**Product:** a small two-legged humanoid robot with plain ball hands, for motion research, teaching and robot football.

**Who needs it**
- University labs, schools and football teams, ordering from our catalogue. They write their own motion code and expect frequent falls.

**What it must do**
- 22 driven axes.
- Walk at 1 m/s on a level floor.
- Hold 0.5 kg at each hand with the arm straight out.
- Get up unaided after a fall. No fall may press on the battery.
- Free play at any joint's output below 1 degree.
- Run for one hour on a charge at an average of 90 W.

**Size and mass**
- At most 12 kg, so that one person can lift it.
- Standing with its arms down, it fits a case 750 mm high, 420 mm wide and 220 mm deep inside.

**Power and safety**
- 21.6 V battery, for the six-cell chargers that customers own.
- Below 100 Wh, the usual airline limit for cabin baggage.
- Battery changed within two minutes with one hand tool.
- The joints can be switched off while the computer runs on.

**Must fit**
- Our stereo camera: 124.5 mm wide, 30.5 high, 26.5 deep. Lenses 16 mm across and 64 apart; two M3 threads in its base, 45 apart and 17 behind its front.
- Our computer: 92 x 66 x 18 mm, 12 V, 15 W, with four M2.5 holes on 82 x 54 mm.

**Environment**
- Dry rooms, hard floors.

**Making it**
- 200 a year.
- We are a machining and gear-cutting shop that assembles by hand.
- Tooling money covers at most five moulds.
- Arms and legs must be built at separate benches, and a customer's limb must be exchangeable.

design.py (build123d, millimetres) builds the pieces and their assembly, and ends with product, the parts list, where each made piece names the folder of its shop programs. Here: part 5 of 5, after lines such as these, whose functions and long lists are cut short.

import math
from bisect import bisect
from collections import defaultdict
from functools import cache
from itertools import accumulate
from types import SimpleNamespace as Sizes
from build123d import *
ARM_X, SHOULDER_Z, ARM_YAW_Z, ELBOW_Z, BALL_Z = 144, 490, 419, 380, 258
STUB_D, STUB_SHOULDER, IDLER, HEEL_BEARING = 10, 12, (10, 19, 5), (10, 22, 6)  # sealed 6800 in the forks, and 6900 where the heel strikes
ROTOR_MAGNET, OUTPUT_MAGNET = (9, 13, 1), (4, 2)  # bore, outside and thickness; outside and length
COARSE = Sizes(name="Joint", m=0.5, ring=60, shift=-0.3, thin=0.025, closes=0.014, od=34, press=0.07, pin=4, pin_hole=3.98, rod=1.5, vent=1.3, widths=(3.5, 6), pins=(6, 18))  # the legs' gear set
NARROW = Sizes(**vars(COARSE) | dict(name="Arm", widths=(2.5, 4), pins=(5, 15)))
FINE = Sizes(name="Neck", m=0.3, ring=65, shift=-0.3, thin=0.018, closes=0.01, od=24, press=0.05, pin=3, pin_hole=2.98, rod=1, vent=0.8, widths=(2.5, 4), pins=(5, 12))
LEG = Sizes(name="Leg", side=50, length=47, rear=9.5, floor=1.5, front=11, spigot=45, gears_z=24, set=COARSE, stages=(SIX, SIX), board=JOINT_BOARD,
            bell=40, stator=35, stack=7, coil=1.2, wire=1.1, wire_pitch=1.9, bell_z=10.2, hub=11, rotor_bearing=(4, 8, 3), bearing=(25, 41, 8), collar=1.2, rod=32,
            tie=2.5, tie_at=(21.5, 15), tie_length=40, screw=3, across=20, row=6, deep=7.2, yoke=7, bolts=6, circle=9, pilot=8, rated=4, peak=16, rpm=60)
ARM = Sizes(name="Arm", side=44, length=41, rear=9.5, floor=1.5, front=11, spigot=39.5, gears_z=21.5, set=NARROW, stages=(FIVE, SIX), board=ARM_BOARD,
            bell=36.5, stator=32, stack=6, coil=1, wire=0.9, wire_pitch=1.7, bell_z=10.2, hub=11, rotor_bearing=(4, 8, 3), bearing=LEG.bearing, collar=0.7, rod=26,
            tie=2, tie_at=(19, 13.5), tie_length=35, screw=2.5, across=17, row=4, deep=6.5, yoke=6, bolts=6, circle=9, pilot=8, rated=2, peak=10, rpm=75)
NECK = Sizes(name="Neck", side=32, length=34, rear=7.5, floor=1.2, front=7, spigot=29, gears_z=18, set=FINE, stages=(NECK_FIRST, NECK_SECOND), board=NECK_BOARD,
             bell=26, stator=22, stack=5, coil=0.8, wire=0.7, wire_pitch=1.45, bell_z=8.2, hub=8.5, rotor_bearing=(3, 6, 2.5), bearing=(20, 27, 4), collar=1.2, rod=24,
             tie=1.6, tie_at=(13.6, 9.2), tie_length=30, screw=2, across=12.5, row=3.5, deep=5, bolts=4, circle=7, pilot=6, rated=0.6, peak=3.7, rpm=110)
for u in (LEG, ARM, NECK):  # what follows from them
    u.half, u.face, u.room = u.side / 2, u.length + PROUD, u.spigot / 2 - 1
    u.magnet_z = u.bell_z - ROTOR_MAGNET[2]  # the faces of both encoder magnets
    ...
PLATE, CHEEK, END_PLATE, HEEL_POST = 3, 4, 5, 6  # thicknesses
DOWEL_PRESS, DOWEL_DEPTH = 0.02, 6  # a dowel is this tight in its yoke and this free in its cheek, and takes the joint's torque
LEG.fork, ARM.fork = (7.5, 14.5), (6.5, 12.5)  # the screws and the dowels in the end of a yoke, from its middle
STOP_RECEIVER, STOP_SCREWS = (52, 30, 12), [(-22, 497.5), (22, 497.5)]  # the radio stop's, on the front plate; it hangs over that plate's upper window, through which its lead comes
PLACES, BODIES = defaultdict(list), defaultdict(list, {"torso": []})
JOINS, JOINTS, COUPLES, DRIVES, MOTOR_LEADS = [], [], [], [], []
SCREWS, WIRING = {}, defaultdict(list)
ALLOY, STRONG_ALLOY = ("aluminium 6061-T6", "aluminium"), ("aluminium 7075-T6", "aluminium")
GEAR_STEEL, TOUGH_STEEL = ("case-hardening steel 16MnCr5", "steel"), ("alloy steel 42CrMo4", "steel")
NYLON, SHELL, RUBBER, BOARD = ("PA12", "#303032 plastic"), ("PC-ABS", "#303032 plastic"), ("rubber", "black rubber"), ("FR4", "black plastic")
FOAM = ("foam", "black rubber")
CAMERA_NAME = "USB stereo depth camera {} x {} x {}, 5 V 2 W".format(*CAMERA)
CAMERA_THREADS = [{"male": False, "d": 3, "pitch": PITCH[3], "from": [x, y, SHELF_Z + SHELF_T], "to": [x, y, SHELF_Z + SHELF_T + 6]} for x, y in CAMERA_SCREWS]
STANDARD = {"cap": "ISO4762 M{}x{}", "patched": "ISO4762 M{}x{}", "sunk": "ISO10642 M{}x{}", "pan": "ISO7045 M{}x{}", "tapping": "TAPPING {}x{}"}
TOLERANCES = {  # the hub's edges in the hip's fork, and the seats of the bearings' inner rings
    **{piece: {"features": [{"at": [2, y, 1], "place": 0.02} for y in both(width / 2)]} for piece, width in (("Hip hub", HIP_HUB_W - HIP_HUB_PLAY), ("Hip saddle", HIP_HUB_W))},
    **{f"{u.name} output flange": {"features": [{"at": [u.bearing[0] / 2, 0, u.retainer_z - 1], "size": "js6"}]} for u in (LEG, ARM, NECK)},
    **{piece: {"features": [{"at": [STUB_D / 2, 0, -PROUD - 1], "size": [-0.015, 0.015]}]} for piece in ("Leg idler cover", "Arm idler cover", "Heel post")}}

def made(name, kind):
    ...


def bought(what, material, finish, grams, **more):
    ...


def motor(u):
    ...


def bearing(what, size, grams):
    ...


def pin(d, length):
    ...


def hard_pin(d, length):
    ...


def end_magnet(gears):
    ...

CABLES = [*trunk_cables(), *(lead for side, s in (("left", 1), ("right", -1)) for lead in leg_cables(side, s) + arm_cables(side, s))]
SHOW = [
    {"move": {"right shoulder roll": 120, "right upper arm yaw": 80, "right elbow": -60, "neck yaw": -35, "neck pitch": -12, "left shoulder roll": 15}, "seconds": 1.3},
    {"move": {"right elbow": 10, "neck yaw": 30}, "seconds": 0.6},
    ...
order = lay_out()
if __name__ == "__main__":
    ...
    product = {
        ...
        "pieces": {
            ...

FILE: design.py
            "Hip rear cover": made("Hip rear cover", ALLOY),
            "Leg output flange": made("Leg output flange", STRONG_ALLOY),
            "Leg bearing retainer": made("Leg bearing retainer", STRONG_ALLOY),
            "Leg sun shaft": made("Leg sun shaft", GEAR_STEEL),

            "Leg carrier": made("Leg carrier", TOUGH_STEEL),
            "Leg first planet gear": made("Leg first planet gear", GEAR_STEEL),
            "Arm housing": made("Arm housing", ALLOY),
            "Arm front cover": made("Arm front cover", ALLOY),
            "Arm rear cover": made("Arm rear cover", ALLOY),
            "Arm idler cover": made("Arm idler cover", ALLOY),
            "Arm output flange": made("Arm output flange", STRONG_ALLOY),
            "Arm sun shaft": made("Arm sun shaft", GEAR_STEEL),
            "Arm carrier": made("Arm carrier", TOUGH_STEEL),
            "Arm first planet gear": made("Arm first planet gear", GEAR_STEEL),
            "Neck housing": made("Neck housing", ALLOY),
            "Neck front cover": made("Neck front cover", ALLOY),
            "Neck rear cover": made("Neck rear cover", ALLOY),
            "Neck output flange": made("Neck output flange", STRONG_ALLOY),
            "Neck bearing retainer": made("Neck bearing retainer", STRONG_ALLOY),
            "Neck sun shaft": made("Neck sun shaft", GEAR_STEEL),
            "Neck carrier": made("Neck carrier", TOUGH_STEEL),
            "Neck first planet gear": made("Neck first planet gear", GEAR_STEEL),
            "Joint ring gear": made("Joint ring gear", TOUGH_STEEL),
            "Joint second sun gear": made("Joint second sun gear", GEAR_STEEL),
            "Joint second planet gear": made("Joint second planet gear", GEAR_STEEL),
            "Arm ring gear": made("Arm ring gear", TOUGH_STEEL),
            "Arm second sun gear": made("Arm second sun gear", GEAR_STEEL),
            "Arm second planet gear": made("Arm second planet gear", GEAR_STEEL),
            "Neck ring gear": made("Neck ring gear", TOUGH_STEEL),
            "Neck second sun gear": made("Neck second sun gear", GEAR_STEEL),
            "Neck second planet gear": made("Neck second planet gear", GEAR_STEEL),
            "Joint driver board": made("Joint driver board", BOARD),
            "Arm driver board": made("Arm driver board", BOARD),
            "Neck driver board": made("Neck driver board", BOARD),
            "Power board": made("Power board", BOARD),
            "Pelvis frame": made("Pelvis frame", ALLOY),
            "Pelvis lid": made("Pelvis lid", ALLOY),
            "Waist block": made("Waist block", ALLOY),
            "Hip hub": made("Hip hub", ALLOY),
            "Hip saddle": made("Hip saddle", ALLOY),
            "Shin plate": made("Shin plate", ALLOY),
            "Shin post": made("Shin post", ALLOY),
            "Ankle rear plate": made("Ankle rear plate", ALLOY),
            "Ankle hub": made("Ankle hub", ALLOY),
            "Heel post": made("Heel post", ALLOY),
            "Foot plate": made("Foot plate", ALLOY),
            "Foot riser": made("Foot riser", ALLOY),
            "Neck spacer": made("Neck spacer", ALLOY),
            "Upper arm plate": made("Upper arm plate", ALLOY),
            "Upper arm block": made("Upper arm block", ALLOY),
            "Forearm plate": made("Forearm plate", ALLOY),
            "Neck riser": made("Neck riser", ALLOY),
            "Neck bracket": made("Neck bracket", ALLOY),
            "Head bracket": made("Head bracket", ALLOY),
            "Head shelf": made("Head shelf", ALLOY),
            "Thigh output cheek": made("Thigh output cheek", ALLOY),
            "Knee output cheek": made("Knee output cheek", ALLOY),
            "Ankle output cheek": made("Ankle output cheek", ALLOY),
            "Shoulder output cheek": made("Shoulder output cheek", ALLOY),
            "Elbow output cheek": made("Elbow output cheek", ALLOY),
            "Thigh idler cheek": made("Thigh idler cheek", ALLOY),
            "Knee idler cheek": made("Knee idler cheek", ALLOY),
            "Ankle idler cheek": made("Ankle idler cheek", ALLOY),
            "Shoulder idler cheek": made("Shoulder idler cheek", ALLOY),
            "Elbow idler cheek": made("Elbow idler cheek", ALLOY),
            "Torso front plate": made("Torso front plate", ALLOY),
            "Torso rear plate": made("Torso rear plate", ALLOY),
            "Torso web": made("Torso web", ALLOY),
            "Knee yoke": made("Knee yoke", ALLOY),
            "Ankle front plate": made("Ankle front plate", ALLOY),
            "Shoulder yoke": made("Shoulder yoke", ALLOY),
            "Elbow yoke": made("Elbow yoke", ALLOY),
            "Chest shell": made("Chest shell", SHELL),
            "Back shell": made("Back shell", SHELL),
            "Belly panel": made("Belly panel", SHELL),
            "Battery cradle": made("Battery cradle", NYLON),
            "Battery pad": made("Battery pad", FOAM),
            "Back panel": made("Back panel", NYLON),
            "Cable clamp": made("Cable clamp", NYLON),
            "Cord clamp": made("Cord clamp", NYLON),
            "Leg plug keeper": made("Leg plug keeper", NYLON),
            "Arm plug keeper": made("Arm plug keeper", NYLON),
            "Head shell": made("Head shell", NYLON),
            "Face shell": made("Face shell", NYLON),
            "Left hip cover": made("Left hip cover", NYLON),
            "Right hip cover": made("Right hip cover", NYLON),
            "Shoe": made("Shoe", NYLON),
            "Mirrored knee rear cover": made("Mirrored knee rear cover", NYLON),
            "Shoulder cover": made("Shoulder cover", NYLON),
            "Mirrored shoulder cover": made("Mirrored shoulder cover", NYLON),
            "Forearm socket": made("Forearm socket", NYLON),
            "Thigh front cover": made("Thigh front cover", NYLON),
            "Mirrored thigh front cover": made("Mirrored thigh front cover", NYLON),
            "Knee front cover": made("Knee front cover", NYLON),
            "Thigh rear cover": made("Thigh rear cover", NYLON),
            "Mirrored thigh rear cover": made("Mirrored thigh rear cover", NYLON),
            "Knee rear cover": made("Knee rear cover", NYLON),
            "Knee cap": made("Knee cap", NYLON),
            "Elbow cap": made("Elbow cap", NYLON),
            "Upper arm cover": made("Upper arm cover", NYLON),
            "Mirrored upper arm cover": made("Mirrored upper arm cover", NYLON),
            "Elbow inner cover": made("Elbow inner cover", NYLON),
            "Elbow outer cover": made("Elbow outer cover", NYLON),
            "Sole": made("Sole", RUBBER),
            "Ball hand": made("Ball hand", RUBBER),
            "Leg motor stator": bought(motor(LEG), "silicon steel, copper", "copper", 38),
            "Leg motor rotor": bought(motor(LEG), "steel with neodymium magnets", "nickel", 26),
            "Leg encoder rod": pin(LEG.set.rod, LEG.rod),
            "Arm motor stator": bought(motor(ARM), "silicon steel, copper", "copper", 29),
            "Arm motor rotor": bought(motor(ARM), "steel with neodymium magnets", "nickel", 20),
            "Arm encoder rod": pin(ARM.set.rod, ARM.rod),
            "Neck motor stator": bought(motor(NECK), "silicon steel, copper", "copper", 11),
            "Neck motor rotor": bought(motor(NECK), "steel with neodymium magnets", "nickel", 9),
            "Neck encoder rod": pin(NECK.set.rod, NECK.rod),
            "Leg output bearing outer ring": bearing("thin section ball bearing {} x {} x {}, four-point, 2.9 kN, shielded", LEG.bearing, 19),
            "Leg output bearing inner ring": bearing("thin section ball bearing {} x {} x {}, four-point, 2.9 kN, shielded", LEG.bearing, 21),
            "Crossed roller bearing outer ring": bearing("crossed roller bearing {} x {} x {}, split outer ring, 3.83 kN", LEG.bearing, 21),
            "Crossed roller bearing inner ring": bearing("crossed roller bearing {} x {} x {}, split outer ring, 3.83 kN", LEG.bearing, 24),
            "Neck output bearing outer ring": bearing("ball bearing 6704-ZZ, {} x {} x {}", NECK.bearing, 3),
            "Neck output bearing inner ring": bearing("ball bearing 6704-ZZ, {} x {} x {}", NECK.bearing, 2.7),
            "Idler bearing outer ring": bearing("ball bearing 6800-2RS, {} x {} x {}, sealed, 0.84 kN static", IDLER, 2.8),
            "Idler bearing inner ring": bearing("ball bearing 6800-2RS, {} x {} x {}, sealed, 0.84 kN static", IDLER, 2.4),
            "Heel bearing outer ring": bearing("ball bearing 6900-2RS, {} x {} x {}, sealed, 1.27 kN static", HEEL_BEARING, 5),
            "Heel bearing inner ring": bearing("ball bearing 6900-2RS, {} x {} x {}, sealed, 1.27 kN static", HEEL_BEARING, 4),
            "Joint rotor bearing outer ring": bearing("ball bearing MR84-ZZ, {} x {} x {}", LEG.rotor_bearing, 0.35),
            "Joint rotor bearing inner ring": bearing("ball bearing MR84-ZZ, {} x {} x {}", LEG.rotor_bearing, 0.25),
            "Neck rotor bearing outer ring": bearing("ball bearing MR63-ZZ, {} x {} x {}", NECK.rotor_bearing, 0.17),
            "Neck rotor bearing inner ring": bearing("ball bearing MR63-ZZ, {} x {} x {}", NECK.rotor_bearing, 0.11),
            "Joint first planet pin": hard_pin(COARSE.pin, COARSE.pins[0]),
            "Joint second planet pin": hard_pin(COARSE.pin, COARSE.pins[1]),
            "Arm first planet pin": hard_pin(NARROW.pin, NARROW.pins[0]),
            "Arm second planet pin": hard_pin(NARROW.pin, NARROW.pins[1]),
            "Neck first planet pin": hard_pin(FINE.pin, FINE.pins[0]),
            "Neck second planet pin": hard_pin(FINE.pin, FINE.pins[1]),
            "Rotor encoder magnet": bought("encoder ring magnet {1} x {0} x {2}, 14 poles on its face".format(*ROTOR_MAGNET), "bonded neodymium", "black paint", 0.4),
            "Output encoder magnet": end_magnet(COARSE),
            "Neck output encoder magnet": end_magnet(FINE),
            "Joint socket": bought("XT30 (2+2) board socket, right-angled, 15 A, 30 A briefly, keyed", "PA, brass", "black plastic", 1.5),
            "Neck socket": bought("1.5 mm board socket, 4-way, 3 A a contact, keyed, with friction lock", "PA, brass", "black plastic", 0.3),
            "Computer socket": bought("2 mm board socket, 4-way, 2 A a contact, keyed", "PA, brass", "black plastic", 0.6),
            "Switch socket": bought("1.25 mm board socket, 4-way, 1 A a contact, keyed", "PA, brass", "black plastic", 0.3),
            "Sensor socket": bought("1 mm board socket, 4-way, 1 A a contact, keyed", "PA, brass", "black plastic", 0.1),
            "Joint plug": bought("XT30 (2+2) cable plug, right-angled, 15 A, 30 A briefly, keyed, with moulded strain relief", "PA, brass", "black plastic", 2),
            "Joint branch plug": bought("XT30 (2+2) cable plug of a limb's harness, 15 A, 30 A briefly, keyed, with an arriving and a leaving lead in one moulded strain relief", "PA, brass", "black plastic", 2),
            "Joint end plug": bought("XT30 (2+2) cable plug, right-angled, 15 A, 30 A briefly, keyed, with moulded strain relief and 120 ohm bus end", "PA, brass", "black plastic", 2),
            "Joint blank plug": bought("XT30 (2+2) blank plug without contacts, keyed", "PA", "#c8c8ca plastic", 0.5),
            "Neck plug": bought("1.5 mm cable plug, 4-way, 3 A a contact, keyed, with friction lock, crimped on 24 AWG", "PA, brass", "black plastic", 0.3),
            "Computer plug": bought("2 mm cable plug, 4-way, 2 A a contact, keyed, crimped on 24 and 28 AWG", "PA, brass", "black plastic", 0.6),
            "Switch plug": bought("1.25 mm cable plug, 4-way, 1 A a contact, keyed, crimped on 26 AWG", "PA, brass", "black plastic", 0.3),
            "Sensor plug": bought("1 mm cable plug, 4-way, 1 A a contact, keyed, crimped on 28 AWG", "PA, brass", "black plastic", 0.1),
            "Battery socket": bought("XT60 board socket, upright, 30 A, keyed", "PA, brass", "yellow plastic", 3.5),
            "Battery plug": bought("XT60 cable plug, right-angled, 30 A, keyed", "PA, brass", "yellow plastic", 4),
            "Battery dock": bought("XT60E-M panel plug, 30 A, keyed", "PA, brass", "yellow plastic", 5),
            "Threaded insert": {"bought": "INSERT M2.5x4"},
            "Computer": bought("RK3588 computer, 16 GB, with heat sink and fan, 12 V 15 W", "FR4, aluminium", "dark grey paint", 170),
            "Battery": bought("lithium battery 6S 21.6 V 4.5 Ah 97 Wh, 20 A, 60 A briefly, with protection, thermistor, switch, gauge and pull strap", "cells in a plastic case", "dark grey plastic", 520),
            "Inertial unit": bought("six-axis inertial unit, 5 V 0.3 W", "aluminium case", "red paint", 11),
            "Stop receiver": bought("radio stop receiver {} x {} x {}, 5 V 0.2 W, with hand-held sender; its relay contact opens when that is pressed or no longer heard".format(*STOP_RECEIVER), "ABS, FR4", "black plastic", 10),
            "Stereo camera": bought(CAMERA_NAME, "aluminium case", "black paint", 56, threads=CAMERA_THREADS),
            "Camera lens": bought(CAMERA_NAME, "glass", "#b0b0b2 plastic", 2),
            "Rocker switch": bought("miniature snap-in power switch with rocker, 1-pole, 3 A", "PA66", "black plastic", 1.9),
            "Status screen": bought("OLED status screen 0.96 inch, 3.3 V", "glass", "black plastic", 3),
            "Port socket": bought("USB type A panel socket with 250 mm lead", "plastic, steel", "black plastic", 6),
            "HDMI socket": bought("HDMI type A panel socket with 250 mm lead", "plastic, steel", "black plastic", 7),
            "USB plug": bought("USB type A cable plug", "plastic, steel", "black plastic", 4),
            "HDMI plug": bought("HDMI type A cable plug", "plastic, steel", "black plastic", 4),
            "Speaker": bought("speaker 28 mm, 8 ohm 1 W", "steel, ferrite", "black plastic", 6),
            "Forearm tube": bought("woven carbon fibre tube 13 x 10, cut to 96", "carbon fibre", "#262628 plastic", 8),
            "Spacer sleeve": bought("aluminium spacer 5 x 2.7 x 6", "aluminium", "aluminium", 0.2),
            "Knee dowel": hard_pin(LEG.screw, DOWEL_DEPTH + CHEEK),
            "Arm dowel": hard_pin(ARM.screw, DOWEL_DEPTH + CHEEK),
            **{name: {"bought": STANDARD[kind].format(d, length), **({"finish": "steel"} if kind == "sunk" else {})} for name, (kind, d, length) in SCREWS.items()},
        },
        "bodies": dict(BODIES),
        "joins": JOINS,
        "joints": JOINTS,  # the controller's ranges: hips and shoulders reach their ends only with the other joints turned out of the way
        "couples": COUPLES,
        "drives": DRIVES,
        "tools": [{"on": f"Ball hand-{k}", "at": [s * ARM_X, 0, BALL_Z], "payload_kg": 0.5} for k, s in ((1, 1), (2, -1))],
        "balances": True,
        "tolerances": TOLERANCES,
        "cables": CABLES + MOTOR_LEADS,
        "order": order,
        "show": SHOW,
        "spec": {"grams": 10160, "size": [None, None, 670], "volts": 21.6, "watts": 90, "run_hours": 1},  # the watts are an estimate: one charge in an hour's walk
    }
